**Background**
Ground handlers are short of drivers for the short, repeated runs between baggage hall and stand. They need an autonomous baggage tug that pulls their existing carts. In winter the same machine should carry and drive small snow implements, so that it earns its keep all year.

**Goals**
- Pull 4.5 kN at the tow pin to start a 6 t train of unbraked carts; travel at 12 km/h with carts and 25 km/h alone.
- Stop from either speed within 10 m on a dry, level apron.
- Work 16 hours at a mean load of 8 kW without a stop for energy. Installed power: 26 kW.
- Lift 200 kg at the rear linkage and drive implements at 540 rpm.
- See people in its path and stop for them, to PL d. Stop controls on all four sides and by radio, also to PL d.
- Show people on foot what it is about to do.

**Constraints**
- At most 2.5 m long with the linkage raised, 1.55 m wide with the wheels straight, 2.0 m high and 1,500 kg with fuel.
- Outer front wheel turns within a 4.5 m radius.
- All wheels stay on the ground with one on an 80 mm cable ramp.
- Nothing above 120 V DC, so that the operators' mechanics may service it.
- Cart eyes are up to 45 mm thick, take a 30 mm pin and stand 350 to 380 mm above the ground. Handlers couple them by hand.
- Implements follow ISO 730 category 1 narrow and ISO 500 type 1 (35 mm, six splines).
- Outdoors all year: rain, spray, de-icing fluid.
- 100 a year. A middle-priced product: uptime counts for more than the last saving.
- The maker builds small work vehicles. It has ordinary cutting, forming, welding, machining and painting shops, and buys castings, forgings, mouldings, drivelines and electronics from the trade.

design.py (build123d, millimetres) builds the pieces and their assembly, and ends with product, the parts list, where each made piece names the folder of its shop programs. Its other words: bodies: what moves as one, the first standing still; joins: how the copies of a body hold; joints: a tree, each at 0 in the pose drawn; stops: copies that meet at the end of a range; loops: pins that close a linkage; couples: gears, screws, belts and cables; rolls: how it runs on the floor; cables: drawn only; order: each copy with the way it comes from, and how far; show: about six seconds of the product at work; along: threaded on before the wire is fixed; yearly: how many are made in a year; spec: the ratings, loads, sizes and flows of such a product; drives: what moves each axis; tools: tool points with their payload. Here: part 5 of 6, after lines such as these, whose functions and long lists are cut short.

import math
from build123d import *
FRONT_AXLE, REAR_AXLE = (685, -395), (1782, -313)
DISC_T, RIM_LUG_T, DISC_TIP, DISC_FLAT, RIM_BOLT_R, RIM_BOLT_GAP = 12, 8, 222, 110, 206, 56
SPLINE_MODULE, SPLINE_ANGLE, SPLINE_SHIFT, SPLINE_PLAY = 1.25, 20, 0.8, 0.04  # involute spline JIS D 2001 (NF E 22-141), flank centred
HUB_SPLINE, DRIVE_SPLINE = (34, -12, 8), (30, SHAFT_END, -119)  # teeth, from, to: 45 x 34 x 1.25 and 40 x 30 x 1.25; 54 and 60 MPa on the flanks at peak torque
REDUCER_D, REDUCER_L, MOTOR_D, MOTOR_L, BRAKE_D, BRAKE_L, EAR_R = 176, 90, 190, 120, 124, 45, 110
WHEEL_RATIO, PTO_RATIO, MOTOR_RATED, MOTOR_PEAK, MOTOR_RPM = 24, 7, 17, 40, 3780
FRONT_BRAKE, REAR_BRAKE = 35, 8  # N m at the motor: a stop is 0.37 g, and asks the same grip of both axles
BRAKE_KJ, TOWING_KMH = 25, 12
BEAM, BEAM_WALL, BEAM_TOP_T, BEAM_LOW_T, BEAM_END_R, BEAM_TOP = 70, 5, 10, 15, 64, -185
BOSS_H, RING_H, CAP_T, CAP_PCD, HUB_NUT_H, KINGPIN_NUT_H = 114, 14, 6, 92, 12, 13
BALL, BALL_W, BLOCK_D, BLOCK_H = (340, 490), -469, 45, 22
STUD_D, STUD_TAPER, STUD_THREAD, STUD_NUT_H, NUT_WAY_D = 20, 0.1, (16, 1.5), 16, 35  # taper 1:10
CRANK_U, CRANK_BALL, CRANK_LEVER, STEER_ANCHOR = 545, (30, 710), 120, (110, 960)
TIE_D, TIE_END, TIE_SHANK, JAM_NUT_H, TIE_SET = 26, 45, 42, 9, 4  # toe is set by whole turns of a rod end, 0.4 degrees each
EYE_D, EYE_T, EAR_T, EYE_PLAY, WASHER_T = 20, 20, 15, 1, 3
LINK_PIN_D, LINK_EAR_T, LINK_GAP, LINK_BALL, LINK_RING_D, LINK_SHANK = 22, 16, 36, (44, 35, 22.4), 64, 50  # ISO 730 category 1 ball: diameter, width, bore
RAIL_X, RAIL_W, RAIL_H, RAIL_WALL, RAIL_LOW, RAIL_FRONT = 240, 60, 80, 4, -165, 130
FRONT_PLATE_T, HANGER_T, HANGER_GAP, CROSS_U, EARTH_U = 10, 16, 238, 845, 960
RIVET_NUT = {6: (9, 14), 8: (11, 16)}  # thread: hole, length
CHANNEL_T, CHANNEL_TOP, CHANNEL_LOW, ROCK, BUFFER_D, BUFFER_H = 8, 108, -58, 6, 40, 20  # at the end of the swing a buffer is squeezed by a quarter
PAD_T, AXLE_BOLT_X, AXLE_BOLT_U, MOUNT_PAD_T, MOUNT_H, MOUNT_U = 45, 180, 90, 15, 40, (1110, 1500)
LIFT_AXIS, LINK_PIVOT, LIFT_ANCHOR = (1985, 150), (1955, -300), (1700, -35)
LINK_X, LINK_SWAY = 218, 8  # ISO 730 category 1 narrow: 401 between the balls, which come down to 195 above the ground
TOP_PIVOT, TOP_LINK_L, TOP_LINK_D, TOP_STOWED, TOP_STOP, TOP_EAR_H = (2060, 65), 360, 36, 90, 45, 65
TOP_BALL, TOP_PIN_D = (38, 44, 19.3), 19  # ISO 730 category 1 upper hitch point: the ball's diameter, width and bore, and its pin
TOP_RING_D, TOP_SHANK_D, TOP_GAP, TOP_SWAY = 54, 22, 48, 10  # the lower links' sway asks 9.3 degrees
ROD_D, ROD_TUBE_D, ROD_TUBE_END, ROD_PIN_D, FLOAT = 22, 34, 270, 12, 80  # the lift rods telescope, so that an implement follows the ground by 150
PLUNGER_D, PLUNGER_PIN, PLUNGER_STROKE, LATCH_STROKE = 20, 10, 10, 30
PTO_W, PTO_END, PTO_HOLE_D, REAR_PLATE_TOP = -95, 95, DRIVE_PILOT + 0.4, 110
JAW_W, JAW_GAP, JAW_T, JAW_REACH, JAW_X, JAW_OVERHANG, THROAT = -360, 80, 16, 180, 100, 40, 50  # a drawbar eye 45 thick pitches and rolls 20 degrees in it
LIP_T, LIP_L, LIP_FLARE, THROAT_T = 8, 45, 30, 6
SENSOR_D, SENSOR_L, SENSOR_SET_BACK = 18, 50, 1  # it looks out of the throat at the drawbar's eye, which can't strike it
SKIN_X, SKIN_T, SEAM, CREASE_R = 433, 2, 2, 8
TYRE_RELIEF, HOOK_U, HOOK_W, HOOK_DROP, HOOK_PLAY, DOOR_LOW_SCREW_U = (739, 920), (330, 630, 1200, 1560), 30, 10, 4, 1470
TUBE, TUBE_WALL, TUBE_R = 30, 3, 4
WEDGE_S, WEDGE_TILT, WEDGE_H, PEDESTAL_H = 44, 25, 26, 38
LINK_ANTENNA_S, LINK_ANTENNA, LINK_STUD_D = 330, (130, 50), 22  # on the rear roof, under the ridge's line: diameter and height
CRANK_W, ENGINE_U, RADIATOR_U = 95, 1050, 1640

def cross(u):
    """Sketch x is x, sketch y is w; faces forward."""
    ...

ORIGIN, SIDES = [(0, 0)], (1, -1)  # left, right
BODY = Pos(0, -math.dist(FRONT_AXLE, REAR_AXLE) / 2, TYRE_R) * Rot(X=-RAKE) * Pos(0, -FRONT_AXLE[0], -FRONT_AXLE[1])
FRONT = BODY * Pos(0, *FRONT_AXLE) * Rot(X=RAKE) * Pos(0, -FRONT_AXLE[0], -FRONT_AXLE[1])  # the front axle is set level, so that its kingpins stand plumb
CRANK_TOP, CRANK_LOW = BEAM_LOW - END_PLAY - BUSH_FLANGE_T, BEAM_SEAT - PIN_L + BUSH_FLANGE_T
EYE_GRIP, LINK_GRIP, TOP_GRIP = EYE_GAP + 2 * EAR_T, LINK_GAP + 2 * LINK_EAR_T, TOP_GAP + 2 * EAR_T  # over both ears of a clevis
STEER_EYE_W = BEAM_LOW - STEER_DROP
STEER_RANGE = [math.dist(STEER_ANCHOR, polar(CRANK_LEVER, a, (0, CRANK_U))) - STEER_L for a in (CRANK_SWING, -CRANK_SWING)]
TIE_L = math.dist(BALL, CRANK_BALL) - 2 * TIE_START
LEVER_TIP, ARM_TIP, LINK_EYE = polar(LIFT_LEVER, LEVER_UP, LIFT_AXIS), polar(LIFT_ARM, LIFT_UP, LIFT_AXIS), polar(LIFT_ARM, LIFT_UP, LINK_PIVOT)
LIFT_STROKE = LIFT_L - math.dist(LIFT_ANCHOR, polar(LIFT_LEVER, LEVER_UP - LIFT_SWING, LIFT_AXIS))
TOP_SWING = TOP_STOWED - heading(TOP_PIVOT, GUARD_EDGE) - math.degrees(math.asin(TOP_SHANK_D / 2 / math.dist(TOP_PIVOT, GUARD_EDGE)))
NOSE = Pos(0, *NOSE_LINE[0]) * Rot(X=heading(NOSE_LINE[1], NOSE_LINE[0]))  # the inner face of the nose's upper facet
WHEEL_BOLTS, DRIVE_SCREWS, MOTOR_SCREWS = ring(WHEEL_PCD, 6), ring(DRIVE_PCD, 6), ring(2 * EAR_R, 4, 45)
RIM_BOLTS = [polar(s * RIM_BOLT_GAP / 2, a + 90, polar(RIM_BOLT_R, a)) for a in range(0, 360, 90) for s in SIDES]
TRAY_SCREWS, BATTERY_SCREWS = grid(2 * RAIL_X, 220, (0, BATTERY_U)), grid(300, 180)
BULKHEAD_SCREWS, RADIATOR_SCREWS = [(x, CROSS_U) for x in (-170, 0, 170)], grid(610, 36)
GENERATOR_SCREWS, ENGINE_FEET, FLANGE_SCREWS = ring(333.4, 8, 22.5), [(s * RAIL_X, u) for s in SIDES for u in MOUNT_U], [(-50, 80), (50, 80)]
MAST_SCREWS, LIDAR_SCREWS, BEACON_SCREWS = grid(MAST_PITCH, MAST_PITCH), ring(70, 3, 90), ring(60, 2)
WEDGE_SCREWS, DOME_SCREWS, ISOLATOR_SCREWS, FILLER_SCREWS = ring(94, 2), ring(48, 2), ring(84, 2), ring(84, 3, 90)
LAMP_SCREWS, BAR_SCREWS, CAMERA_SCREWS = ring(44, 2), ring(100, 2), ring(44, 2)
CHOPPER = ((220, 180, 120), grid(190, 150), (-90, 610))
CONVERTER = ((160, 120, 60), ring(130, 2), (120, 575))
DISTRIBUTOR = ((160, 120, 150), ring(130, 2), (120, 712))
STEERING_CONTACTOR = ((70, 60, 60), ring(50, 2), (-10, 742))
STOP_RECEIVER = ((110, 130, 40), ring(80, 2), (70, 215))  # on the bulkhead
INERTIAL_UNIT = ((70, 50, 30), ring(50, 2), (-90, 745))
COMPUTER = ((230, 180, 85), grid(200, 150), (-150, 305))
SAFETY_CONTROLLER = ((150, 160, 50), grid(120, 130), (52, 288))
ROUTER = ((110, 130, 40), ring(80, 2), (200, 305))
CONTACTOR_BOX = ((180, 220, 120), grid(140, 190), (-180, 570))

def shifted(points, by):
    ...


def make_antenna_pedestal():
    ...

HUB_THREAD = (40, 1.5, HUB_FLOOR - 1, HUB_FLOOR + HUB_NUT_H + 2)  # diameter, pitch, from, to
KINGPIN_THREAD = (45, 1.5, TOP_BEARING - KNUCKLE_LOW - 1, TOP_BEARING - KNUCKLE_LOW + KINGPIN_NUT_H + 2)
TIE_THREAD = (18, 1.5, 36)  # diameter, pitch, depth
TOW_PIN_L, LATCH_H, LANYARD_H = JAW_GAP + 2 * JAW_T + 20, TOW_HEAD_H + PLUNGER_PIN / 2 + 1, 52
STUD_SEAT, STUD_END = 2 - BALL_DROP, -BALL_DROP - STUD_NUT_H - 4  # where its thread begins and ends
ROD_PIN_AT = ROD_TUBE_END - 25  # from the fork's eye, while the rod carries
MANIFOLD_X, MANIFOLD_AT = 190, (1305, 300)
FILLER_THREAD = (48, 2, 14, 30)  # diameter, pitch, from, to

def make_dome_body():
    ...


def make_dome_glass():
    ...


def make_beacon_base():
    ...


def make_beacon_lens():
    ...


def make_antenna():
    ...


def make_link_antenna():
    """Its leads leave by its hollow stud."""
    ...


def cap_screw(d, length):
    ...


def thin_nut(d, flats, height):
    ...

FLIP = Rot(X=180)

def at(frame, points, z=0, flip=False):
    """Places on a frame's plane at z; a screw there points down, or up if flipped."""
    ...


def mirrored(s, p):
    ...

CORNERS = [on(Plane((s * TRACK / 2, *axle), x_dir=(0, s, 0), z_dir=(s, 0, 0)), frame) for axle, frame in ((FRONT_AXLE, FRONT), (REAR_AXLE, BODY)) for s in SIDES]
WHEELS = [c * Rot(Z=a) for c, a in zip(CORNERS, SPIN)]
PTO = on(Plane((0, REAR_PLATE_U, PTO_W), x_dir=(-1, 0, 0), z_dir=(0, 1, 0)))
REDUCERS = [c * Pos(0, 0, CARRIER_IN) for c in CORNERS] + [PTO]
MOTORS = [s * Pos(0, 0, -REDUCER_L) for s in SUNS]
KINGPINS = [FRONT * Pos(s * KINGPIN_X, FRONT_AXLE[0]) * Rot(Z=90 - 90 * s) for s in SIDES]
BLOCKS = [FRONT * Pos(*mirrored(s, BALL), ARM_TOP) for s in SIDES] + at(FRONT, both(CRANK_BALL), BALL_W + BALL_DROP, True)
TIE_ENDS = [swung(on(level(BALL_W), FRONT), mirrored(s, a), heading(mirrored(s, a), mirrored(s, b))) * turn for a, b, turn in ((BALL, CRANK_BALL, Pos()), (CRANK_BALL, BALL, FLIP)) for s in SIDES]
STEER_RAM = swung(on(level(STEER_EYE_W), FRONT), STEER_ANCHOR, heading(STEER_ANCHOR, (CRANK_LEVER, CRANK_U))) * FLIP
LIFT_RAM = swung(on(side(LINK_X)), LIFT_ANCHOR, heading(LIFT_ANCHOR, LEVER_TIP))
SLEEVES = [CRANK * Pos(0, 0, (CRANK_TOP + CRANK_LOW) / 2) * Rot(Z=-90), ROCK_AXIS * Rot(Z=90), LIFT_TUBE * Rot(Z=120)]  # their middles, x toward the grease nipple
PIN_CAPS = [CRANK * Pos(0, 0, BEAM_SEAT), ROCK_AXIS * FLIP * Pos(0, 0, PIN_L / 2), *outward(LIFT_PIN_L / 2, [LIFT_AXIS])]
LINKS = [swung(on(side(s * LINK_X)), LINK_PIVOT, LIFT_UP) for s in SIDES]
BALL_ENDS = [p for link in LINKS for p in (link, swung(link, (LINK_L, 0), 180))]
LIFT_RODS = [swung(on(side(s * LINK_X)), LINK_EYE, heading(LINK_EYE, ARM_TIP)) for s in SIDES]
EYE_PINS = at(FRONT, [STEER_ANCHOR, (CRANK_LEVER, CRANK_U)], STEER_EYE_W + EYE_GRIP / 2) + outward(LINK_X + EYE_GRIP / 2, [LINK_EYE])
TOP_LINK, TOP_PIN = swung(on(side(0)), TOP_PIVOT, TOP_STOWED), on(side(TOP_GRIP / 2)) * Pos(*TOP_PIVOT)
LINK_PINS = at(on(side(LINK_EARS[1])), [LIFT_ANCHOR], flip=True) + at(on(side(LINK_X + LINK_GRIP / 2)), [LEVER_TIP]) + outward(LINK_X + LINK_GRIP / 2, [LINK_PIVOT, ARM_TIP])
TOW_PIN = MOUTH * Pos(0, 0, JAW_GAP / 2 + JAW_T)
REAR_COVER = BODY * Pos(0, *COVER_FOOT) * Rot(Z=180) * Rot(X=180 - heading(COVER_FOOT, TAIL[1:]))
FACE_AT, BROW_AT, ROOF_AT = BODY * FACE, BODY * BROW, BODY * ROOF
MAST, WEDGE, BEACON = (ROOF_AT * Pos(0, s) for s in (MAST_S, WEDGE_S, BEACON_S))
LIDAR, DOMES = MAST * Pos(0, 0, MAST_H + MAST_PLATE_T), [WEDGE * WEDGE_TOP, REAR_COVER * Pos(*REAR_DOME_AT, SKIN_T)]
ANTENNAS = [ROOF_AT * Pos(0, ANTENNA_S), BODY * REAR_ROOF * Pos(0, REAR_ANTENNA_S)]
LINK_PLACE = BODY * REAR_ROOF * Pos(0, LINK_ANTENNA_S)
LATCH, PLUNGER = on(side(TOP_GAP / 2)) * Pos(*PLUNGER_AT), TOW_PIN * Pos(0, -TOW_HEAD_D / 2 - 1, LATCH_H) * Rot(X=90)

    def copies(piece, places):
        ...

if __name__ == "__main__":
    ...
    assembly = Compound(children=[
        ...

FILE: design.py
        *copies(make_dome_body(), DOMES),  # Dome lidar
        *copies(make_dome_glass(), DOMES),  # Dome glass
        *copies(cap_screw(4, 16), at(DOMES[0], DOME_SCREWS, -8, True)),  # Dome screw
        *copies(cap_screw(4, 10), at(DOMES[1], DOME_SCREWS, -SKIN_T, True)),  # Rear dome screw
        BEACON * make_beacon_base(),  # Beacon-1
        BEACON * make_beacon_lens(),  # Beacon lens-1
        *copies(cap_screw(5, 12), at(BEACON, BEACON_SCREWS, -SKIN_T, True)),  # Beacon screw
        *copies(make_antenna_pedestal(), ANTENNAS),  # Antenna pedestal
        *copies(make_antenna(), [a * Pos(0, 0, PEDESTAL_H) for a in ANTENNAS]),  # Antenna
        LINK_PLACE * make_link_antenna(),  # Link antenna-1
        LINK_PLACE * Pos(0, 0, -SKIN_T) * FLIP * thin_nut(LINK_STUD_D, 27, 6),  # Link antenna nut-1
    ])


# ---------------------------------------------------------------- The product
def n(name, *numbers):
    return [f"{name}-{k}" for k in numbers or (1,)]


def run(name, first, last):
    return n(name, *range(first, last + 1))


def share(name, k, each):
    """The k-th set of so many copies."""
    return run(name, (k - 1) * each + 1, k * each)


def numbered(k, *names):
    return [f"{name}-{k}" for name in names]


def point(x, u, w, frame=BODY):
    return [round(v, 3) for v in (frame * Pos(x, u, w)).position]


def way(x, u, w, frame=BODY):
    return [round(v, 6) for v in (frame * Pos(x, u, w)).position - frame.position]


def threads(points, d, z0, z1, pitch=None, male=False, plane=Plane.XY):
    pitch = pitch or {4: 0.7, 5: 0.8, 6: 1, 8: 1.25, 10: 1.5, 12: 1.75, 14: 2, 16: 2}[d]
    return [{"male": male, "d": d, "pitch": pitch, "from": point(*p, z0, Location(plane)), "to": point(*p, z1, Location(plane))} for p in points]


YELLOW, BLACK, GREY = "#f0a30a paint", "#1b1c1e paint", "#3a3c40 paint"
S355, S235, DC01, AL_SHEET, AL = "structural steel S355", "mild steel S235", "steel DC01", "aluminium 5052-H32", "aluminium 6061-T6"
C45, CRMO = "steel C45", "alloy steel 42CrMo4"


def made(material, finish, *names, **more):
    return {name: {"folder": name.lower().replace(" ", "_"), "material": material, "finish": finish, **more} for name in names}


def bought(title, finish, grams, material="steel", **more):
    return {"bought": title, "finish": finish, "material": material, "grams": grams, **more}


def standard(title, *names, **more):
    return {name: {"bought": title, **more} for name in names}


def cased(title, finish, grams, screws, d=6):
    return bought(title, finish, grams, "aluminium", threads=threads(screws, d, 0, 2 * d + 2))


MOTOR, REAR_MOTOR = (f"permanent-magnet motor 96 V 6.5 kW, 17 N m rated, 40 peak, IP67, with encoder, {plug} plug and {brake} N m spring brake 24 V for {BRAKE_KJ} kJ a stop, with latching hand release"
                     for plug, brake in (("straight", FRONT_BRAKE), ("angled", REAR_BRAKE)))
REDUCER, PTO_REDUCER = f"two-stage planetary reducer {WHEEL_RATIO}:1, 1000 N m, oil filled, hollow output JIS D 2001 40 x {DRIVE_SPLINE[0]} x {SPLINE_MODULE}", f"planetary reducer {PTO_RATIO}:1 with ISO 500 stub, 400 N m"
TAPER, WHEEL, ROD_END = "taper roller bearing 32010, 50 x 80 x 20", "wheel 20 inch with four disc lugs and R-1 tyre 850 x 200", "tie rod end ball joint M18x1.5, taper stud 20, 1:10, M16x1.5"
STEER, LIFT = (f"ball screw actuator 24 V {size}, IP67, with spring brake, hand override, end switches and CAN driver" for size in ("400 W, 6 kN, stroke 132", "500 W, 15 kN, stroke 125"))
BALL_END, LIFT_ROD = "weld-on ball end, ISO 730 category 1, bore 22.4", f"adjustable telescopic lift rod, category 1, fork and ball, 430 to 470 between eyes, {FLOAT} of float"
KEY_SWITCH, INLET = "key switch 24 V, 22 mm, off - on - reset, IP67", "capped five-pole charging socket with its nut, IP67: 96 V 25 A, 24 V 20 A and pilot"
INDEX = "spring index plunger M20x1.5, 10 mm pin with rounded nose, 10 stroke, 8 to 18 N"
SPRING_BOLT = "spring latch bolt M20x1.5 with rest position, 10 mm pin with rounded nose, 30 stroke, 8 to 25 N"
TURNBUCKLE = f"category 1 top link, turnbuckle with two ball ends 19.3 x 44, {TOP_LINK_L} between them"
PROXIMITY = "inductive safety sensor M18x1 with its nut, PL d, 24 V, range 12, two outputs that open near steel, IP69K"
PUCK = "roof antenna 130 x 50 with gasket and nut, IP67: two cellular elements, Wi-Fi, UHF and 868 MHz"
STOP = "emergency stop button 24 V, 22 mm, two NC contacts, latching"
CAMERA, LAMP_UNIT, BAR_UNIT = "Ethernet camera 24 V 4 W, IP67", "LED work lamp 24 V 16 W", "slim LED driving lamp 24 V 18 W"
SPINNER, DOME, FLASHER = "32-line lidar 24 V 12 W", "near-field dome lidar 24 V 7 W", "amber LED beacon 24 V 10 W with base gasket"
CASE_THREADS = threads(DRIVE_SCREWS, 12, 0, -24) + threads(MOTOR_SCREWS, 10, -REDUCER_L, 18 - REDUCER_L)

pieces = {
    **made(S355, BLACK, "Rail", "Cross tube", "Front plate", "Hanger", "Rear plate", "Left wing", "Right wing", "Axle pad", "Mount pad", "Lift cheek", "Link ear", "Ram seat", "Ram lug", "Top link ear",
           "Beam top", "Beam tube", "Beam bottom", "Anchor block", "Anchor ear", "Kingpin boss", "Knuckle plate", "Knuckle top", "Knuckle gusset", "Steering arm", "Stud block",
           "Crank sleeve", "Crank plate", "Crank lever", "Axle channel", "Axle end", "Rock sleeve", "Lift sleeve", "Lift arm", "Lift lever", "Lower link",
           "Jaw back", "Jaw plate", "Jaw floor", "Jaw throat", "Jaw lip", "Latch ear"),

    **made(S355, BLACK, "Tie rod", threads=threads(ORIGIN, TIE_THREAD[0], 0, TIE_THREAD[2], TIE_THREAD[1]) + threads(ORIGIN, TIE_THREAD[0], TIE_L, TIE_L - TIE_THREAD[2], TIE_THREAD[1])),
    **made(S355, YELLOW, "Wheel disc"),
    **made(S235, BLACK, "PTO guard", "Nose", "Cheek", "Nose bracket", "Button bracket", "Belly pan", "Battery tray", "Power shelf", "Switch plate", "Face bracket", "Brow stay"),
    **made(S235, "zinc steel", "Pin cap", "Thrust cap", "Tank strap", "Flange shim"),
    **made(S235, BLACK, "Kingpin cap"),
    **made(S235, YELLOW, "Sill", "Sill sleeve", "Top tube", "Front post", "Post", "Brace", "Roof tube", "Mast foot", "Hood rib", "Antenna pedestal"),
    **made(DC01, YELLOW, "Side skin", "Hood", "Rear roof", "Rear cover", "Radiator baffle", "Front door", "Rear door", "Door hook", "Switch flap"),
    **made(DC01, BLACK, "Face plate", "Display tray", "Tray end", "Tray frame", "Brow tray", "Grille"),
    **made("galvanised steel DX51D", "zinc steel", "Bulkhead", "Radiator apron"),
    **made(CRMO, "#6b5238 paint", "Hub"),
    **made(C45, BLACK, "Hub housing"),
    **made(C45, "blackened steel", "Seal ring", "Bearing spacer", "Kingpin spacer"),
    **made("hardened shaft steel", "steel", "Pivot pin", "Lift pin"),
    **made(CRMO, "blackened steel", "Hub shaft", threads=threads(ORIGIN, HUB_THREAD[0], *HUB_THREAD[2:], HUB_THREAD[1], True)),
    **made(S355, BLACK, "Kingpin", threads=threads(ORIGIN, KINGPIN_THREAD[0], *KINGPIN_THREAD[2:], KINGPIN_THREAD[1], True)),
    **made(CRMO, "zinc steel", "Tow pin"),
    **made("phosphor bronze", "bronze", "Bush"),
    **made(AL_SHEET, "aluminium", "Tank shell", "Tank end", "Tank baffle", "Tank lid", "Rack"),
    **made(AL, "aluminium", "Filler neck", "Pickup boss", "Camera bar", "Mast plate"),
    **made("aluminium 6063-T6", "aluminium", "Mast post"),
    **made("rubber NBR", "black rubber", "Tank mat", "Tank pad"),
    **made("foam", "black rubber", "Tray gasket"),
    **made("PC", "#34373e plastic", "Display window", "Face trim"),  # smoke tinted: only lit LEDs show through
    **made("PC", "#0d0e10 plastic", "Visor"),
    **made("ASA", "#e8811c plastic", "Lidar wedge"),
    **made("FR4", "black", "Light board"),
    **made("foam", "black rubber", "Window tape", "Trim tape", "Visor tape"),
    "Tyre": bought(WHEEL, "#2a2a2b rubber", 22000, "rubber"),
    "Rim": bought(WHEEL, YELLOW, 13000, threads=threads(RIM_BOLTS, 10, 0, -RIM_LUG_T - 8)),
    "Wheel bolt": bought("wheel bolt M14x30, class 10.9, with flat collar and tall head", "zinc steel", 85, threads=threads(ORIGIN, 14, 0, -30, male=True)),
    "Motor stator": bought(MOTOR, GREY, 11000, "aluminium"),
    "Motor rotor": bought(MOTOR, "steel", 6500),
    "Brake coil": bought(MOTOR, BLACK, 2800),
    "Brake disc": bought(MOTOR, "steel", 400),
    "Motor encoder": bought(MOTOR, "black plastic", 100, "plastic"),
    "Rear motor stator": bought(REAR_MOTOR, GREY, 11000, "aluminium"),
    "Rear motor rotor": bought(REAR_MOTOR, "steel", 6500),
    "Rear brake coil": bought(REAR_MOTOR, BLACK, 2800),
    "Rear brake disc": bought(REAR_MOTOR, "steel", 400),
    "Rear motor encoder": bought(REAR_MOTOR, "black plastic", 100, "plastic"),
    "Reducer case": bought(REDUCER, GREY, 10500, threads=CASE_THREADS),
    "Reducer sun": bought(REDUCER, "steel", 60),
    "Reducer output": bought(REDUCER, "steel", 3600),
    "PTO reducer case": bought(PTO_REDUCER, GREY, 10000, threads=CASE_THREADS),
    "PTO reducer sun": bought(PTO_REDUCER, "steel", 60),
    "PTO stub": bought(PTO_REDUCER, "steel", 4500),
    "PTO cap": bought("push-in rubber cap for a 35 mm take-off stub, 100 bore", "black rubber", 90, "rubber EPDM"),
    "Bearing cup": bought(TAPER, "steel", 140),
    "Bearing cone": bought(TAPER, "steel", 230),
    "Seal": bought("cassette shaft seal 62 x 85 x 10", "black rubber", 60, "rubber NBR"),
    "Hub nut": bought("shaft nut with locking insert GUK M40x1.5, tightened to 500 N m", "blackened steel", 120, threads=threads(ORIGIN, HUB_THREAD[0], 0, HUB_NUT_H, HUB_THREAD[1])),
    "Kingpin nut": bought("shaft nut with locking insert GUK M45x1.5", "zinc steel", 160, threads=threads(ORIGIN, KINGPIN_THREAD[0], 0, KINGPIN_NUT_H, KINGPIN_THREAD[1])),
    "Steering encoder": bought("absolute magnetic angle encoder 24 V, CAN, M18x1.5", "black plastic", 60, "aluminium", threads=threads(ORIGIN, 18, 0, -CAP_T, 1.5, True)),
    "Ball housing": bought(ROD_END, "zinc steel", 450, threads=threads(ORIGIN, TIE_THREAD[0], TIE_END, TIE_END + TIE_SHANK, TIE_THREAD[1], True, Plane.YZ)),
    "Jam nut": bought("thin hexagon nut ISO 8675 M18x1.5", "zinc steel", 27, threads=threads(ORIGIN, TIE_THREAD[0], 0, JAM_NUT_H, TIE_THREAD[1])),
    "Ball stud": bought(ROD_END, "steel", 210, threads=threads(ORIGIN, STUD_THREAD[0], STUD_SEAT, STUD_END, STUD_THREAD[1], True)),
    "Stud nut": bought("lock nut with insert DIN 985 M16x1.5", "zinc steel", 35, threads=threads(ORIGIN, STUD_THREAD[0], 0, STUD_NUT_H, STUD_THREAD[1])),
    "Steering actuator": bought(STEER, GREY, 4800, "aluminium"),
    "Steering ram": bought(STEER, "chrome", 1200),
    "Lift actuator": bought(LIFT, GREY, 5500, "aluminium"),
    "Lift ram": bought(LIFT, "chrome", 1000),
    "Top link": bought(TURNBUCKLE, BLACK, 2000),
    "Top link ball": bought(TURNBUCKLE, "zinc steel", 140),
    "Lift rod": bought(LIFT_ROD, BLACK, 1600),
    "Lift rod slider": bought(LIFT_ROD, "zinc steel", 1100),
    "Lift rod ball": bought(LIFT_ROD, "zinc steel", 220),
    "Ball end": bought(BALL_END, BLACK, 400),
    "Link ball": bought(BALL_END, "zinc steel", 220),
    "Eye pin": bought(f"hardened hinge pin with head, knurled neck and ring groove, {EYE_D} x {EYE_GRIP}", "zinc steel", 170),
    "Link pin": bought(f"hardened hinge pin with head, knurled neck and ring groove, {LINK_PIN_D} x {LINK_GRIP}", "zinc steel", 250),
    "Top pin": bought(f"hardened hinge pin with head, knurled neck and ring groove, {TOP_PIN_D} x {TOP_GRIP}", "zinc steel", 210),
    "Top clip": bought("circlip DIN 471 19 x 1.2", "blackened steel", 1.2, "spring steel", flexible=True),
    "Eye clip": bought("circlip DIN 471 20 x 1.2", "blackened steel", 1.3, "spring steel", flexible=True),
    "Link clip": bought("circlip DIN 471 22 x 1.2", "blackened steel", 1.5, "spring steel", flexible=True),
    "Plunger body": bought(INDEX, "blackened steel", 60, threads=threads(ORIGIN, PLUNGER_D, 0, EAR_T, 1.5, True)),
    "Plunger pin": bought(INDEX, "black plastic", 45),
    "Latch body": bought(SPRING_BOLT, "blackened steel", 110, threads=threads(ORIGIN, PLUNGER_D, 0, EAR_T, 1.5, True)),
    "Latch bolt": bought(SPRING_BOLT, "black plastic", 70),
    "Drawbar sensor": bought(PROXIMITY, "stainless steel", 90, threads=threads(ORIGIN, SENSOR_D, SENSOR_SET_BACK - THROAT_T, SENSOR_L, 1, True)),
    "Sensor nut": bought(PROXIMITY, "stainless steel", 8, threads=threads(ORIGIN, SENSOR_D, 0, 4, 1)),
    "Grease nipple": bought("grease nipple DIN 71412 A M6", "zinc steel", 3, threads=threads(ORIGIN, 6, 0, -5.5, male=True)),
    "Rail nut": bought("blind rivet nut M8, knurled, thin head", "zinc steel", 6, set=True, threads=threads(ORIGIN, 8, -RAIL_WALL - 2, -RIVET_NUT[8][1])),
    "Tube nut": bought("blind rivet nut M6, knurled, thin head", "zinc steel", 4, set=True, threads=threads(ORIGIN, 6, -TUBE_WALL - 2, -RIVET_NUT[6][1])),
    "Encoder magnet": bought("diametric encoder magnet in a non-magnetic holder 15.9 x 6", "black plastic", 4, "plastic"),
    "Buffer": bought(f"polyurethane buffer {BUFFER_D} x {BUFFER_H}, 90 Shore A, with M8 stud", "black rubber", 50, "TPU", threads=threads(ORIGIN, 8, 0, -20, male=True)),
    "Engine": bought("four-cylinder diesel engine 1.5 l, 26 kW at 3000 rpm, with fuel pump, CAN governor and 24 V stop valve", "#55606b paint", 115000, "cast iron",
                     threads=threads(shifted(GENERATOR_SCREWS, (0, CRANK_W)), 10, 0, -24, plane=cross(ENGINE_U))
                     + [t for s in SIDES for t in threads(shifted(FLANGE_SCREWS, MANIFOLD_AT), 8, s * MANIFOLD_X, s * (MANIFOLD_X - 20), plane=Plane.YZ)]),
    "Generator": bought("permanent-magnet starter generator 96 V 24 kW, SAE 5, with its flywheel coupling", "aluminium", 48000, "aluminium"),
    "Engine mount": bought("engine mount 50 x 40, M10 stud and M10 bush, rubber bonded to steel", "black rubber", 220, threads=threads(ORIGIN, 10, 0, -12, male=True) + threads(ORIGIN, 10, MOUNT_H, MOUNT_H - 16)),
    "Silencer": bought("double-walled, insulated exhaust silencer 120 x 300", "stainless steel", 4500),
    "Air filter": bought("dry air filter 130 x 260", "black plastic", 1500, "plastic"),
    "Radiator": cased("cooling pack 650 x 420: engine radiator, low-temperature core with header tank and pump 24 V 60 W, shroud, two guarded fans 24 V 180 W", GREY, 15000, RADIATOR_SCREWS, 8),
    "Fuel filler": bought("flanged angled fuel filler M48x2 with 38 hose tail and breather nipple", "aluminium", 380, "aluminium",
                          threads=threads(ORIGIN, FILLER_THREAD[0], *FILLER_THREAD[2:], FILLER_THREAD[1], True) + threads(FILLER_SCREWS, 5, 0, -10)),
    "Drain valve": bought("capped oil drain valve, M16x1.5 bulkhead fitting with hose tail", "zinc steel", 130, threads=threads(ORIGIN, 16, 0, -16, 1.5, True)),
    "Filler cap": bought("vented fuel cap M48x2 with NBR gasket", "black plastic", 70, "plastic", threads=threads(ORIGIN, FILLER_THREAD[0], 0, -16, FILLER_THREAD[1])),
    "Fuel pickup": bought("fuel pickup with return and level sender, M16x1.5 with bonded seal", "zinc steel", 200, threads=threads(ORIGIN, 16, 0, -22, 1.5, True)),
    "Tank breather": bought("tank breather elbow with roll-over valve, M16x1.5 with bonded seal", "zinc steel", 70, threads=threads(ORIGIN, 16, 0, -12, 1.5, True)),
    "Tank plug": bought("screw plug DIN 910 M16x1.5 with bonded seal", "zinc steel", 35, threads=threads(ORIGIN, 16, 0, -12, 1.5, True)),
    "Battery": cased("lithium iron phosphate battery 96 V 60 Ah in an IP67 case, with 400 A fuse, charging port with its own relay and 30 A fuse, management board on CAN, protection and thermistors", "#27384f paint", 62000, BATTERY_SCREWS, 8),
    "Contactor box": cased("distribution box 96 V, IP67: 400 A main fuse, branch fuses, two contactors with 24 V coils and mirror contacts, precharge relay and resistor, insulation and bus monitor on CAN",
                           "#8d9094 plastic", 5500, CONTACTOR_BOX[1]),
    "Brake chopper": cased("self-acting brake chopper 112 V with its resistor, 27 kW for 10 s, IP67, with thermal cut-out", "aluminium", 6000, CHOPPER[1]),
    "Safety controller": cased(f"safety controller PL d, 24 V 8 W, IP67: pulse-tested inputs, reset input, safe outputs, four CAN lines, safe speed limit of {TOWING_KMH} km/h while towing", "#e8c21c paint", 1100,
                               SAFETY_CONTROLLER[1]),
    "Converter": cased("isolated DC converter 96 V to 24 V 2000 W, IP67, with fused outlets and a charging outlet", "aluminium", 2600, CONVERTER[1]),
    "Backup battery": bought("sealed lead backup battery 24 V 12 Ah in a case, with 40 A fuse and keyed plug", "black plastic", 7500, "plastic"),
    "Distributor": cased("distribution box 24 V 40 A, IP67, with master relay, low-voltage cut-off and electronic breakers", "black plastic", 1200, DISTRIBUTOR[1]),
    "Steering contactor": cased("sealed safety contactor 24 V 40 A: two contacts in series, each with its own coil and mirror contact", "#8d9094 plastic", 400, STEERING_CONTACTOR[1]),
    "Stop receiver": cased("wireless emergency stop receiver PL d, 868 MHz, 24 V 3 W, IP67, two safe outputs, sold with its hand transmitter", "#e8c21c paint", 500, STOP_RECEIVER[1]),
    "Horn": bought("electric disc horn 24 V 36 W, 110 dB, IP67", BLACK, 300, threads=threads(ORIGIN, 8, 0, 15)),
    "Inertial unit": cased("inertial measuring unit 24 V, CAN", "#c0281e paint", 150, INERTIAL_UNIT[1]),
    "Inverter": bought("liquid-cooled four-quadrant inverter 96 V 300 A, IP67, with CAN, safe torque off and 24 V brake driver", "aluminium", 3600, "aluminium"),
    "Computer": cased("fanless computer 100 TOPS, 24 V 60 W, IP67, Ethernet switch, CAN, lamp outputs", GREY, 3500, COMPUTER[1]),
    "Radio unit": cased("two-antenna satellite receiver with cellular, Wi-Fi and radio modem, 24 V 10 W, IP67", "aluminium", 600, ROUTER[1]),
    "Stop button": bought(STOP, "#d0141e plastic", 90, "plastic", threads=threads(ORIGIN, 22, 0, -16, 1, True)),
    "Contact block": bought(STOP, "black plastic", 50, "plastic", threads=threads(ORIGIN, 22, 0, -16, 1)),
    "Isolator": bought("manual battery isolator switch 120 V 400 A", "#c0281e plastic", 450, "plastic", threads=threads(ISOLATOR_SCREWS, 5, 0, -12)),
    "Key switch": bought(KEY_SWITCH, "chrome", 60, threads=threads(ORIGIN, 22, 0, -16, 1, True)),
    "Key contacts": bought(KEY_SWITCH, "black plastic", 50, "plastic", threads=threads(ORIGIN, 22, 0, -16, 1)),
    "Charging socket": bought(INLET, "black plastic", 45, "plastic", threads=threads(ORIGIN, 22, 0, -16, 1, True)),
    "Socket nut": bought(INLET, "zinc steel", 8, threads=threads(ORIGIN, 22, 0, 6, 1)),
    "Flap catch": bought("pot magnet 25 x 30, M6, 15 N on 2 mm sheet", "zinc steel", 110, threads=threads(ORIGIN, 6, 0, 12)),
    "Wing grommet": bought("open grommet for a 66 hole in 4 mm sheet", "black rubber", 12, "rubber EPDM"),
    "Bulkhead grommet": bought("open grommet for a 76 hole in 2 mm sheet", "black rubber", 12, "rubber EPDM"),
    "Shelf grommet": bought("open grommet for a 46 hole in 4 mm sheet", "black rubber", 8, "rubber EPDM"),
    "Roof grommet": bought("grommet for a 26 hole in 2 mm sheet", "black rubber", 4, "rubber EPDM"),
    "Harness saddle": bought("cable tie saddle with M6 insert", "black plastic", 10, "plastic", threads=threads(ORIGIN, 6, 0, -12)),
    "Tray vent": bought("membrane vent plug M12x1.5 with O-ring, IP68", "black plastic", 4, "plastic", threads=threads(ORIGIN, 12, 0, -8, 1.5, True)),
    "Tray spacer": bought("spacer ring 5.3 x 8 x 2", "stainless steel", 0.5),
    "Camera": bought(CAMERA, "#77797c paint", 280, "aluminium", threads=threads(CAMERA_SCREWS, 5, 0, 14)),
    "Camera lens": bought(CAMERA, "#101216 plastic", 15, "glass"),
    "Lamp": bought(LAMP_UNIT, BLACK, 330, "aluminium", threads=threads(LAMP_SCREWS, 5, 0, 12)),
    "Lamp lens": bought(LAMP_UNIT, "#fffff0 plastic", 20, "PC"),
    "Light bar": bought(BAR_UNIT, BLACK, 300, "aluminium", threads=threads(BAR_SCREWS, 5, 0, 12)),
    "Light bar lens": bought(BAR_UNIT, "#fffff0 plastic", 15, "PC"),
    "Lidar": bought(SPINNER, "aluminium", 900, "aluminium", threads=threads(LIDAR_SCREWS, 6, 0, 12)),
    "Lidar window": bought(SPINNER, "#15161a plastic", 80, "PC"),
    "Dome lidar": bought(DOME, "#6f7377 paint", 240, "aluminium", threads=threads(DOME_SCREWS, 4, 0, 10)),
    "Dome glass": bought(DOME, "#1c2a2c plastic", 25, "PC"),
    "Beacon": bought(FLASHER, "black plastic", 160, "plastic", threads=threads(BEACON_SCREWS, 5, 0, 12)),
    "Beacon lens": bought(FLASHER, "#ff9000 plastic", 70, "PC"),
    "Antenna": bought("survey satellite antenna 156 mm, 5/8-11, on its M8 adapter", "#f2f0ea plastic", 420, "plastic", threads=threads(ORIGIN, 8, -PEDESTAL_H, 16 - PEDESTAL_H)),
    "Link antenna": bought(PUCK, "black plastic", 480, "plastic", threads=threads(ORIGIN, LINK_STUD_D, 0, -16, 1.5, True)),
    "Link antenna nut": bought(PUCK, "zinc steel", 12, threads=threads(ORIGIN, LINK_STUD_D, 0, 6, 1.5)),
    **standard("GLAND M12", "Gland"),
    **standard("ISO4035 M12x1.5", "Gland nut"),
    **standard("CLINCH M6", "Clinch nut"),
    **standard("STUD M5x16", "Tray stud"),
    **standard("ISO7089 M16", "Jaw washer"),
    **standard("ISO4035 M16x1.5", "Drain nut"),
    **standard("ISO2338 12x100", "Tow pin handle"),
    **standard("STANDOFF M3x25", "Standoff"),
    **standard("ISO4017 M8x16", "Earth bolt", "Horn bolt"),
    **standard("ISO4017 M8x20", "Pan bolt", "Bulkhead bolt", "Rail bolt", "Strap bolt", "Radiator bolt", "Battery bolt", "Rack bolt"),
    **standard("ISO4017 M10x20", "Nose bolt"),
    **standard("ISO4017 M10x25", "Engine bolt"),
    **standard("ISO4017 M10x50", "Sill bolt"),
    **standard("ISO4017 M12x25", "Pin bolt"),
    **standard("ISO4017 M16x35", "Axle bolt", "Jaw bolt"),
    **standard("ISO4762 M3x8", "Board screw"),
    **standard("ISO4762 M4x10", "Rear dome screw"),
    **standard("ISO4762 M4x16", "Dome screw"),
    **standard("ISO4762 M5x12", "Isolator screw", "Lamp screw", "Beacon screw", "Filler screw"),
    **standard("ISO4762 M5x16", "Kingpin cap screw"),
    **standard("ISO4762 M5x20", "Camera screw"),
    **standard("ISO4762 M6x12", "Catch screw", "Receiver screw", "Stay screw"),
    **standard("ISO4762 M6x16", "Switch screw", "Flange screw", "Backup screw", "Face screw", "Shelf screw", "Deck screw", "Lidar screw"),
    **standard("ISO4762 M6x20", "Inverter screw"),
    **standard("ISO4762 M8x16", "Pin cap screw"),
    **standard("ISO4762 M8x20", "Mast screw", finish="zinc steel"),
    **standard("ISO4762 M8x25", "Manifold screw"),
    **standard("ISO4762 M10x30", "Motor screw"),
    **standard("ISO4762 M10x35", "Generator screw"),
    **standard("ISO4017 M10x60", "Stop screw"),
    **standard("ISO4762 M12x35", "PTO screw"),
    **standard("ISO4762 M12x55", "Housing screw"),
    **standard("ISO7380 M5x16", "Wedge screw"),
    **standard("ISO7380 M6x12", "Hood screw", finish="zinc steel"),
    **standard("ISO7380 M6x16", "Door screw", finish="zinc steel"),
    **standard("ISO7380 M8x16", "Antenna screw"),
    **standard("ISO7380 M8x20", "Roof screw"),
    **standard("ISO7380 M10x30", "Rim bolt", finish=YELLOW),
    **standard("ISO7040 M5", "Wedge nut", "Tray nut"),
    **standard("ISO7040 M8", "Strap nut", "Rack nut"),
    **standard("ISO7040 M10", "Sill nut"),
}

# ---- Bodies and joints
HANDS, WHEEL_NAMES = ("left", "right"), ("front left", "front right", "rear left", "rear right")
DRIVEN = [f"{w} wheel" for w in WHEEL_NAMES] + ["PTO"]
CARRIED_BY = ["left knuckle", "right knuckle", "rear axle", "rear axle", "chassis"]


def motor(k, *parts):
    """Parts of motor k; the third to the fifth have the weaker brake."""
    return numbered(k, *parts) if k < 3 else numbered(k - 2, *[f"Rear {part.lower()}" for part in parts])


def fixed_drive(k):
    """What stands still of corner k."""
    return motor(k, "Motor stator", "Brake coil", "Motor encoder") + numbered(k, "Reducer case", "Hub housing", "Seal") + share("Motor screw", k, 4) + share("Housing screw", k, 6) + share("Bearing cup", k, 2)


CLEVIS_PINS = {  # and the ear that each is driven into
    "Eye pin-1": "Anchor ear-1", "Eye pin-2": "Crank lever-1", "Eye pin-3": "Lift rod-1", "Eye pin-4": "Lift rod-2",
    "Link pin-1": "Ram lug-2", "Link pin-2": "Lift lever-1", "Link pin-3": "Link ear-1", "Link pin-4": "Lift lever-1", "Link pin-5": "Link ear-2", "Link pin-6": "Lift arm-1",
    "Top pin-1": "Top link ear-1",
}


def pinned(*pins):
    """Clevis pins, each with its circlip."""
    return [copy for name in pins for copy in (name, name.replace("pin", "clip"))]


def stud(k):
    return numbered(k, "Stud block", "Ball stud", "Stud nut")


bodies = {
    "chassis": n("Rail", 1, 2),
    **{f"{h} knuckle": numbered(k, "Knuckle plate", "Knuckle top", "Steering arm", "Kingpin", "Seal ring", "Kingpin spacer", "Kingpin nut", "Encoder magnet")
       + share("Knuckle gusset", k, 2) + share("Bearing cone", k + 4, 2) + stud(k) + fixed_drive(k) for k, h in enumerate(HANDS, 1)},
    "rear axle": numbered(1, "Axle channel", "Rock sleeve") + n("Axle end", 1, 2) + n("Bush", 3, 4) + n("Grease nipple", 2) + fixed_drive(3) + fixed_drive(4),
    **{name: numbered(k, "Tyre", "Rim", "Wheel disc", "Hub", "Hub nut", "Hub shaft", "Bearing spacer", "Reducer output")
       + share("Bearing cone", k, 2) + share("Wheel bolt", k, 6) + share("Rim bolt", k, 8) for k, name in enumerate(DRIVEN[:4], 1)},
    "PTO": n("PTO stub"),
    "PTO cap": n("PTO cap"),
    **{f"{name} rotor": motor(k, "Motor rotor", "Brake disc") + (n("Reducer sun", k) if k < 5 else n("PTO reducer sun")) for k, name in enumerate(DRIVEN, 1)},
    "bell crank": numbered(1, "Crank sleeve", "Crank plate", "Grease nipple") + n("Crank lever", 1, 2) + n("Bush", 1, 2) + pinned("Eye pin-2") + stud(3) + stud(4),
    **{f"{h} tie rod": n("Tie rod", k) + n("Ball housing", k, k + 2) + n("Jam nut", k, k + 2) for k, h in enumerate(HANDS, 1)},
    "steering actuator": n("Steering actuator"),
    "steering ram": n("Steering ram"),
    "lift tube": n("Lift sleeve") + n("Lift lever", 1, 2) + n("Lift arm", 1, 2) + n("Bush", 5, 6) + n("Grease nipple", 3) + n("Lift rod ball", 1, 2) + pinned(*n("Link pin", 2, 4, 6)),
    **{f"{h} lift rod": n("Lift rod", k) + pinned(f"Eye pin-{k + 2}") for k, h in enumerate(HANDS, 1)},
    **{f"{h} float": n("Lift rod slider", k) for k, h in enumerate(HANDS, 1)},
    **{f"{h} lower link": n("Lower link", k) + share("Ball end", k, 2) for k, h in enumerate(HANDS, 1)},
    **{f"{h} hitch ball": n("Link ball", 2 * k) for k, h in enumerate(HANDS, 1)},
    "lift actuator": n("Lift actuator"),
    "lift ram": n("Lift ram"),
    "top link": n("Top link"),
    "top hitch ball": n("Top link ball", 2),
    "top link latch": n("Latch bolt"),
    "tow pin": numbered(1, "Tow pin", "Tow pin handle"),
    "tow pin latch": n("Plunger pin"),
}
LEFT, RIGHT, BACK, FORE, UP, DOWN = way(1, 0, 0), way(-1, 0, 0), way(0, 1, 0), way(0, -1, 0), way(0, 0, 1), way(0, 0, -1)
PLUMB_UP, PLUMB_DOWN = [0, 0, 1], [0, 0, -1]


def hinge(name, parent, child, place, axis, **more):
    return {"name": name, "type": "hinge", "on": parent, "moves": child, "at": place, "axis": axis, **more}


def swivel(name, parent, frame, limit):
    """A hitch ball, which is free to swing in its ring."""
    return {"name": name, "type": "ball", "on": parent, "moves": name, "at": point(0, 0, 0, frame), "axis": LEFT, "range": [-limit, limit], "slack": True}


def slide(name, parent, child, frame, limits):
    return {"name": name, "type": "slide", "on": parent, "moves": child, "at": point(150, 0, 0, frame), "axis": way(1, 0, 0, frame), "range": [round(v, 2) for v in limits]}


def pull(name, frame, z, travel, **more):
    """A pin that a hand pulls out along its frame's z."""
    return {"name": name, "type": "slide", "on": "chassis", "moves": name, "at": point(0, 0, z, frame), "axis": way(0, 0, 1, frame), "range": [0, travel], **more}


LOWERED, HANGING = -120, {f"{h} float": 0 for h in HANDS}  # the lift's ram with an implement on the ground; the rods while the links hang on them
LATCH_DRAWN = {"top link latch.slide": LATCH_STROKE}
joints = [
    *[hinge(f"{h} kingpin", "chassis", f"{h} knuckle", point(0, 0, BEAM_TOP - BEAM / 2, k), PLUMB_UP) for h, k in zip(HANDS, KINGPINS)],
    hinge("axle rocking", "chassis", "rear axle", point(0, *REAR_AXLE), BACK, range=[-ROCK, ROCK], holds_by="load"),  # keeps all four tyres on rough ground; 19 from tyre to shell at its ends
    *[hinge(name, parent, name, point(0, 0, 40, r), LEFT if name != "PTO" else BACK) for name, parent, r in zip(DRIVEN, CARRIED_BY, REDUCERS)],
    *[hinge(f"{name} rotor", parent, f"{name} rotor", point(0, 0, -60, m), LEFT if name != "PTO" else BACK) for name, parent, m in zip(DRIVEN, CARRIED_BY, MOTORS)],
    hinge("bell crank", "chassis", "bell crank", point(0, CRANK_U, (CRANK_TOP + CRANK_LOW) / 2, FRONT), PLUMB_UP),
    *[hinge(f"{h} tie rod", "bell crank", f"{h} tie rod", point(*mirrored(s, CRANK_BALL), BALL_W, FRONT), PLUMB_UP) for h, s in zip(HANDS, SIDES)],
    hinge("steering anchor", "chassis", "steering actuator", point(*STEER_ANCHOR, STEER_EYE_W, FRONT), PLUMB_UP),
    slide("steering", "steering actuator", "steering ram", STEER_RAM, STEER_RANGE),  # inner wheel 25, outer 20 degrees; at full lock the inner tyre passes 20 under the shell
    hinge("lift tube", "chassis", "lift tube", point(0, *LIFT_AXIS), LEFT),
    *[swivel(f"{h} lower link", "chassis", link, LINK_SWAY) for h, link in zip(HANDS, LINKS)],  # each swings 58 out, over an implement's pin; the check chains stop it inward
    *[swivel(f"{h} hitch ball", f"{h} lower link", end, 15) for h, end in zip(HANDS, BALL_ENDS[1::2])],
    *[hinge(f"{h} lift rod", f"{h} lower link", f"{h} lift rod", point(s * LINK_X, *LINK_EYE), LEFT) for h, s in zip(HANDS, SIDES)],
    *[{"name": f"{h} float", "type": "slide", "on": f"{h} lift rod", "moves": f"{h} float", "at": point(ROD_PIN_AT, 0, 0, rod), "axis": way(1, 0, 0, rod), "range": [-FLOAT, 0],
       "holds_by": "load", "after": {"lift": LOWERED}} for h, rod in zip(HANDS, LIFT_RODS)],  # the ground pushes a lowered implement up
    hinge("lift anchor", "chassis", "lift actuator", point(LINK_X, *LIFT_ANCHOR), LEFT),
    slide("lift", "lift actuator", "lift ram", LIFT_RAM, (-LIFT_STROKE, 0)),  # 510 at the ends of the links
    pull("PTO cap", PTO, HANGER_T - 4, PTO_END, comes_out=True, holds_by=["PTO cap-1", "Rear plate-1"]),
    {"name": "top link", "type": "ball", "on": "chassis", "moves": "top link", "at": point(0, *TOP_PIVOT), "axis": LEFT, "after": LATCH_DRAWN,
     "range": {"tilt": [-TOP_SWAY, TOP_SWAY], "lean": [-TOP_SWAY, TOP_SWAY], "turn": [round(-TOP_SWING, 1), 0]}},  # stowed between stop screw and latch
    swivel("top hitch ball", "top link", TOP_LINK * Pos(TOP_LINK_L, 0), 14),
    pull("tow pin", TOW_PIN, -JAW_T / 2, TOW_PIN_L, comes_out=True, holds_by="hand", after={"tow pin latch": PLUNGER_STROKE}),
    pull("top link latch", LATCH, EAR_T / 2, LATCH_STROKE, type="turn-slide", range={"slide": [0, LATCH_STROKE], "turn": [0, 90]}, after=LATCH_DRAWN),  # left in its rest while an implement is on
    pull("tow pin latch", PLUNGER, EAR_T / 2, PLUNGER_STROKE),  # their own springs push both latches home
]
loops = [
    *[{"between": [f"{h} tie rod", f"{h} knuckle"], "type": "ball", "at": point(*mirrored(s, BALL), BALL_W, FRONT), "axis": PLUMB_UP} for h, s in zip(HANDS, SIDES)],
    {"between": ["steering ram", "bell crank"], "at": point(CRANK_LEVER, CRANK_U, STEER_EYE_W, FRONT), "axis": PLUMB_UP},
    *[{"between": [f"{h} float", "lift tube"], "type": "ball", "at": point(s * LINK_X, *ARM_TIP), "axis": LEFT} for h, s in zip(HANDS, SIDES)],
    {"between": ["lift ram", "lift tube"], "at": point(LINK_X, *LEVER_TIP), "axis": LEFT},
]
RATIOS, GEAR_EFFICIENCY = [WHEEL_RATIO] * 4 + [PTO_RATIO], 0.94
couples = [{"follows": f"{name} rotor", "drive": name, "ratio": ratio, "unit": True, "between": numbered(k, "Reducer sun", "Reducer output") if k < 5 else numbered(1, "PTO reducer sun", "PTO stub")}
           for k, (name, ratio) in enumerate(zip(DRIVEN, RATIOS), 1)]
drives = [{"joint": name, "by": motor(k, "Motor stator", "Motor rotor"), "rated": round(MOTOR_RATED * ratio * GEAR_EFFICIENCY), "peak": round(MOTOR_PEAK * ratio * GEAR_EFFICIENCY),
           "speed": MOTOR_RPM * 6 / ratio, "brake": True} for k, (name, ratio) in enumerate(zip(DRIVEN, RATIOS), 1)]  # 25 km/h alone, 12 with carts; pulls 3.6 kN without pause, 4.5 kN to start a train, 8.5 kN for 10 s; PTO 540 rpm
drives += [{"joint": "steering", "by": numbered(1, "Steering actuator", "Steering ram"), "rated": 4000, "peak": 6000, "speed": 65, "brake": True},
           {"joint": "lift", "by": numbered(1, "Lift actuator", "Lift ram"), "rated": 12000, "peak": 15000, "speed": 25, "brake": True}]


# ---- Joins. All welds are MIG, but TIG on the 2 mm shell and on the tank.
# Screws without a lock nut are set with medium threadlocker, which isn't listed as a join
def join(kind, firsts, seconds):
    return [[a, b, kind] for a in firsts for b in seconds]


joins = [
    *join("weld", n("Rail", 1, 2), numbered(1, "Cross tube", "Front plate", "Hanger", "Rear plate")),
    *join("weld", n("Rear plate"), n("Lift cheek", 1, 2) + run("Link ear", 1, 6) + n("Top link ear", 1, 2) + numbered(1, "PTO guard", "Left wing", "Right wing")),
    *join("weld", n("Ram seat"), numbered(1, "Rail", "Hanger") + n("Ram lug", 1, 2)),
    *join("weld", numbered(1, "Beam top", "Beam bottom"), n("Beam tube") + n("Kingpin boss", 1, 2)),
    *join("weld", n("Anchor block"), n("Beam bottom") + n("Anchor ear", 1, 2)),
    *join("weld", n("Crank sleeve"), n("Crank plate") + n("Crank lever", 1, 2)),
    *join("weld", n("Crank plate"), n("Stud block", 3, 4)),
    *join("weld", n("Axle channel"), n("Axle end", 1, 2) + n("Rock sleeve")),
    *join("weld", n("Lift sleeve"), n("Lift arm", 1, 2) + n("Lift lever", 1, 2)),
    *join("weld", numbered(1, "Jaw plate", "Jaw floor"), numbered(1, "Jaw back", "Jaw throat")), ["Jaw floor-1", "Jaw lip-2", "weld"],
    *join("weld", n("Jaw plate"), numbered(1, "Latch ear", "Jaw lip")), ["Tow pin-1", "Tow pin handle-1", "press"],
    *[j for name, seat in CLEVIS_PINS.items() for j in ([name, seat, "press"], [*pinned(name), "snap"])],
    *join("weld", numbered(1, "Tank shell", "Tank lid"), n("Tank end", 1, 2)),
    *join("weld", n("Tank lid"), numbered(1, "Tank shell", "Filler neck") + n("Pickup boss", 1, 2)),
    *join("weld", n("Tank shell"), n("Tank baffle", 1, 2) + n("Pickup boss", 3)),
    *join("weld", n("Nose"), n("Cheek", 1, 2) + numbered(1, "Nose bracket", "Button bracket")),
    *join("weld", n("Face plate"), n("Face bracket", 1, 2) + n("Brow tray")), ["Brow tray-1", "Brow stay-1", "weld"],
    *join("weld", n("Side skin", 1, 2), numbered(1, "Hood", "Rear roof", "Rear cover")),
    *join("weld", n("Top tube", 1, 2), n("Roof tube", 1, 2)),
    *join("weld", n("Hood rib"), n("Front post", 1, 2) + numbered(1, "Hood", "Mast foot")),
    *join("weld", n("Radiator baffle"), n("Sill", 1, 2) + n("Roof tube", 2)),
    *join("weld", n("Hood"), numbered(1, "Rear roof", "Mast foot", "Antenna pedestal")), ["Rear roof-1", "Antenna pedestal-2", "weld"],
    *join("glue", n("Face plate"), n("Grille", 1, 2)),  # elastic polyurethane
    *join("glue", n("Window tape"), numbered(1, "Face plate", "Display window")), *join("glue", n("Visor tape"), numbered(1, "Face plate", "Visor")),
    *[j for k in (1, 2) for j in join("glue", n("Trim tape", k), n("Face plate") + n("Face trim", k))],
    *join("press", n("Display tray"), run("Standoff", 1, 8)),
    *join("weld", numbered(1, "Display tray", "Tray frame"), n("Tray end", 1, 2)), ["Display tray-1", "Tray frame-1", "weld"], ["Tray frame-1", "Tray gasket-1", "glue"],
    *join("press", n("Rack"), run("Clinch nut", 1, 24)), *join("press", n("Brow stay"), n("Clinch nut", 29, 30)),
    *join("press", n("Face plate"), run("Tray stud", 1, 12)),
    *join("crimp", n("Cross tube"), run("Rail nut", 11, 13)),
    *[j for k, name in enumerate(("Crank sleeve", "Rock sleeve", "Lift sleeve"), 1) for j in join("press", n(name), share("Bush", k, 2))],
    *join("snap", n("Bulkhead"), run("Bulkhead grommet", 1, 3)), *join("snap", n("Radiator apron"), n("Bulkhead grommet", 4, 5)),
    ["Hood-1", "Roof grommet-1", "snap"], ["Radiator baffle-1", "Roof grommet-2", "snap"], ["Power shelf-1", "Shelf grommet-1", "snap"],
    *join("glue", n("Belly pan"), n("Tank mat") + share("Tank pad", 3, 4)),
]


def tube_nuts(k):
    """The rivet nuts of one flank: outside for the doors, inside for the switch plate and the face."""
    return share("Tube nut", k, 8), share("Tube nut", k + 4, 4), share("Tube nut", k + 12, 2)


def pan_nuts(k):
    return run("Rail nut", 11 + 3 * k, 13 + 3 * k)

for k, wing in enumerate(("Left wing", "Right wing"), 1):
    doors, switches, face = tube_nuts(k)
    joins += join("crimp", n("Sill", k), doors[:2] + doors[4::2]) + join("crimp", n("Top tube", k), doors[3::2]) + join("crimp", n("Front post", k), doors[2:3] + face)
    joins += join("crimp", n("Post", 3 * k - 2), switches[:2]) + join("crimp", n("Post", 3 * k - 1), switches[2:])
    joins += join("crimp", n("Rail", k), share("Rail nut", k, 2) + share("Rail nut", k + 2, 2) + n("Rail nut", k + 8, k + 19) + pan_nuts(k))
    joins += join("weld", n("Rail", k), n(wing) + n("Axle pad", k) + share("Mount pad", k, 2))
    joins += join("weld", n("Knuckle plate", k), numbered(k, "Knuckle top", "Steering arm") + share("Knuckle gusset", k, 2))
    joins += join("weld", n("Knuckle top", k), share("Knuckle gusset", k, 2)) + join("weld", n("Steering arm", k), n("Stud block", k))
    joins += join("weld", n("Sill", k), numbered(k, "Front post", "Side skin") + share("Post", k, 3) + share("Sill sleeve", k, 3)) + join("weld", n("Top tube", k), share("Post", k, 3))
    joins += join("weld", n("Brace", k), numbered(k, "Front post", "Top tube")) + join("snap", n(wing), share("Wing grommet", k, 2))
    joins += join("weld", n("Kingpin", k), n("Knuckle top", k))  # pressed in, then welded round its head
    joins += join("press", n("Kingpin", k), n("Knuckle top", k)) + join("glue", n("Kingpin", k), n("Encoder magnet", k))
    joins += join("press", n("Kingpin boss", k), n("Seal", k + 4) + share("Bearing cup", k + 4, 2)) + join("magnet", n("Switch flap", k), share("Flap catch", k, 3))
    joins += join("weld", n("Front door", k), share("Door hook", 2 * k - 1, 2)) + join("weld", n("Rear door", k), share("Door hook", 2 * k, 2))
    joins += join("weld", n("Lower link", k), share("Ball end", k, 2)) + join("glue", n("Tank strap", k), share("Tank pad", k, 4))
    joins += join("press", n("Switch plate", k), share("Clinch nut", k + 12, 2))
for k in range(1, 5):
    joins += join("press", n("Hub housing", k), n("Seal", k) + share("Bearing cup", k, 2)) + join("press", n("Hub shaft", k), share("Bearing cone", k, 2))


# ---- Order of assembly
def put(copies, direction=None, travel=60):
    return {"put": copies, "from": direction, "travel": travel} if direction else {"put": copies}


def group(name, steps, direction=None, travel=0, path=None):
    return [{"group": name, "steps": steps}, {"put": [f"@{name}"], "path": path} if path else put([f"@{name}"], direction, travel)]


def ways(frame):
    """Along a frame's z, and against it."""
    return way(0, 0, 1, frame), way(0, 0, -1, frame)


def from_flanks(name, each, first):
    """Fasteners that come in from the left and from the right, and then go home by (u, w)."""
    return [{"put": share(name, k, each), "path": [way(0, *first), way(s * 300, 0, 0)]} for k, s in enumerate(SIDES, 1)]


def from_within(copies, inward, travel, *moves):
    """What goes home on the shell's inside, from an opening that the moves (x, u, w) lead to."""
    return {"put": copies, "path": [[travel * v for v in inward], *[way(*move) for move in moves]]}


def drive_steps(k):
    out, inward = ways(REDUCERS[k - 1])
    reducer = numbered(k, "Reducer case", "Reducer sun", "Reducer output") if k < 5 else numbered(1, "PTO reducer case", "PTO reducer sun", "PTO stub")
    return [put(reducer), put(motor(k, "Motor stator", "Motor rotor", "Brake coil", "Brake disc", "Motor encoder"), inward), put(share("Motor screw", k, 4), inward, 40)]


def hub_steps(k):
    out, inward = ways(WHEELS[k - 1])
    shaft = [put(n("Hub shaft", k)), put(n("Bearing cone", 2 * k), out, 130), put(n("Bearing spacer", k), out, 110)]
    cartridge = [put(n("Hub housing", k)), put(n("Bearing cup", 2 * k - 1), out), put(n("Bearing cup", 2 * k), inward),
                 *group(f"shaft {k}", shaft, inward, 130), put(n("Bearing cone", 2 * k - 1), out, 90), put(n("Seal", k), out, 70)]
    return [*group(f"cartridge {k}", cartridge, out, 90), put(share("Housing screw", k, 6), out, 70), put(n("Hub", k), out, 70), put(n("Hub nut", k), out, 30)]


def knuckle_steps(k):
    out, inward = ways(CORNERS[k - 1])
    return [put(n("Knuckle plate", k)), put(n("Knuckle top", k), PLUMB_UP), put(share("Knuckle gusset", k, 2), inward, 100), put(n("Steering arm", k), PLUMB_DOWN), put(n("Stud block", k), PLUMB_UP),
            {"put": n("Kingpin", k), "path": [[0, 0, -140], [150 * v for v in inward]]}, put(n("Seal ring", k), PLUMB_UP, 130),
            *group(f"drive {k}", drive_steps(k), inward, 250), *hub_steps(k)]


def stud_nut_step(k):
    return put(n("Stud nut", k), ways(BLOCKS[k - 1])[1], 25)


def cap_steps(k):
    out = ways(PIN_CAPS[k - 1])[0]
    return [put(n("Pin cap", k), out, 20), put(n("Pin bolt", k) + share("Pin cap screw", k, 2), out, 30)]


def pin_steps(*pins, travel=82):
    steps = []
    for name in pins:
        head, tip = ways((EYE_PINS + LINK_PINS + [TOP_PIN])[list(CLEVIS_PINS).index(name)])
        steps += [put([name], head, travel), put(pinned(name)[1:], tip, 10)]
    return steps


def link_steps(k):
    return [put(n("Lower link", k))] + [put(numbered(j, "Ball end", "Link ball"), way(-1, 0, 0, BALL_ENDS[j - 1])) for j in (2 * k - 1, 2 * k)]


def door_steps(k, out, inward):
    """Each door is hung on its hooks and then screwed."""
    hang = [[3 * v for v in out], way(0, 0, HOOK_DROP + 1), [60 * v for v in out]]
    doors = [step for name, j in (("Front door", 2 * k - 1), ("Rear door", 2 * k)) for step in group(f"{name} {k}", [put(n(name, k)), put(share("Door hook", j, 2), inward, 20)], path=hang)]
    return [*doors, put(n("Switch flap", k), out), put(share("Door screw", k, 8), out, 20)]


def tie_rod_steps(k):
    end = lambda j: [put(numbered(j, "Ball housing", "Ball stud")), put(n("Jam nut", j), way(1, 0, 0, TIE_ENDS[j - 1]), 45)]
    return [put(n("Tie rod", k))] + [step for j in (k, k + 2) for step in group(f"rod end {j}", end(j), way(-1, 0, 0, TIE_ENDS[j - 1]), 40)]


def nipple_step(k):
    return put(n("Grease nipple", k), way(1, 0, 0, SLEEVES[k - 1]), 15)


def side_frame_steps(k, out):
    return [put(n("Sill", k)), put(share("Sill sleeve", k, 3), UP), put(n("Front post", k) + share("Post", k, 3), UP), put(n("Top tube", k), UP), put(n("Brace", k), out), put(n("Side skin", k), out)]


def switch_steps(k, out, inward):
    front, back = (("Key switch", "Key contacts"), ("Charging socket", "Socket nut"))[k - 1]
    plate = [put(n("Switch plate", k)), put(share("Clinch nut", k + 12, 2), out, 10), put(n("Stop button", k) + n(front), out, 50), put(n("Contact block", k) + n(back), inward, 50),
             put(n("Isolator", k), inward, 40), put(share("Isolator screw", k, 2), out, 20),
             put(share("Flap catch", k, 3), out, 20), put(share("Catch screw", k, 3), inward, 20)]
    doors, switches, face = tube_nuts(k)
    return [put(doors, out, 20), put(switches + face, inward, 20), *group(f"switches {k}", plate, inward, 100), put(share("Switch screw", k, 4), inward, 20)]


FLANKS = ((1, LEFT, RIGHT), (2, RIGHT, LEFT))
(FACE_OUT, FACE_IN), (BROW_OUT, BROW_IN), (ROOF_OUT, ROOF_IN), (NOSE_OUT, NOSE_IN), (COVER_OUT, COVER_IN) = (ways(f) for f in (FACE_AT, BROW_AT, ROOF_AT, BODY * NOSE, REAR_COVER))
frame_steps = [
    put(n("Rail")), put(numbered(1, "Cross tube", "Hanger", "Axle pad"), RIGHT), put(n("Rail", 2), RIGHT), put(n("Axle pad", 2), DOWN), put(n("Front plate"), FORE), put(n("Rear plate"), BACK),
    put(run("Mount pad", 1, 4) + n("Ram seat"), UP), put(n("Ram lug", 1, 2), UP), put(n("Left wing"), LEFT), put(n("Right wing"), RIGHT),
    put(n("Lift cheek", 1, 2) + run("Link ear", 1, 6) + n("Top link ear", 1, 2) + n("PTO guard"), BACK, 100),
]
beam_steps = [
    put(n("Beam bottom")), put(n("Beam tube"), PLUMB_UP), put(n("Beam top"), PLUMB_UP), put(n("Kingpin boss", 1, 2), PLUMB_UP, 130), put(n("Anchor block"), PLUMB_DOWN), put(n("Anchor ear", 1, 2), [0, -1, 0]),
    put(n("Bearing cup", 9, 11), PLUMB_UP), put(n("Bearing cup", 10, 12), PLUMB_DOWN), put(n("Bearing cone", 10, 12), PLUMB_DOWN), put(n("Seal", 5, 6), PLUMB_DOWN),
]
crank_steps = [put(n("Crank sleeve")), put(n("Crank lever", 2), PLUMB_UP, 70), put(n("Crank lever", 1), PLUMB_UP), put(n("Crank plate"), PLUMB_DOWN), put(n("Stud block", 3, 4), PLUMB_DOWN), put(n("Bush", 1), PLUMB_UP), put(n("Bush", 2), PLUMB_DOWN), nipple_step(1)]
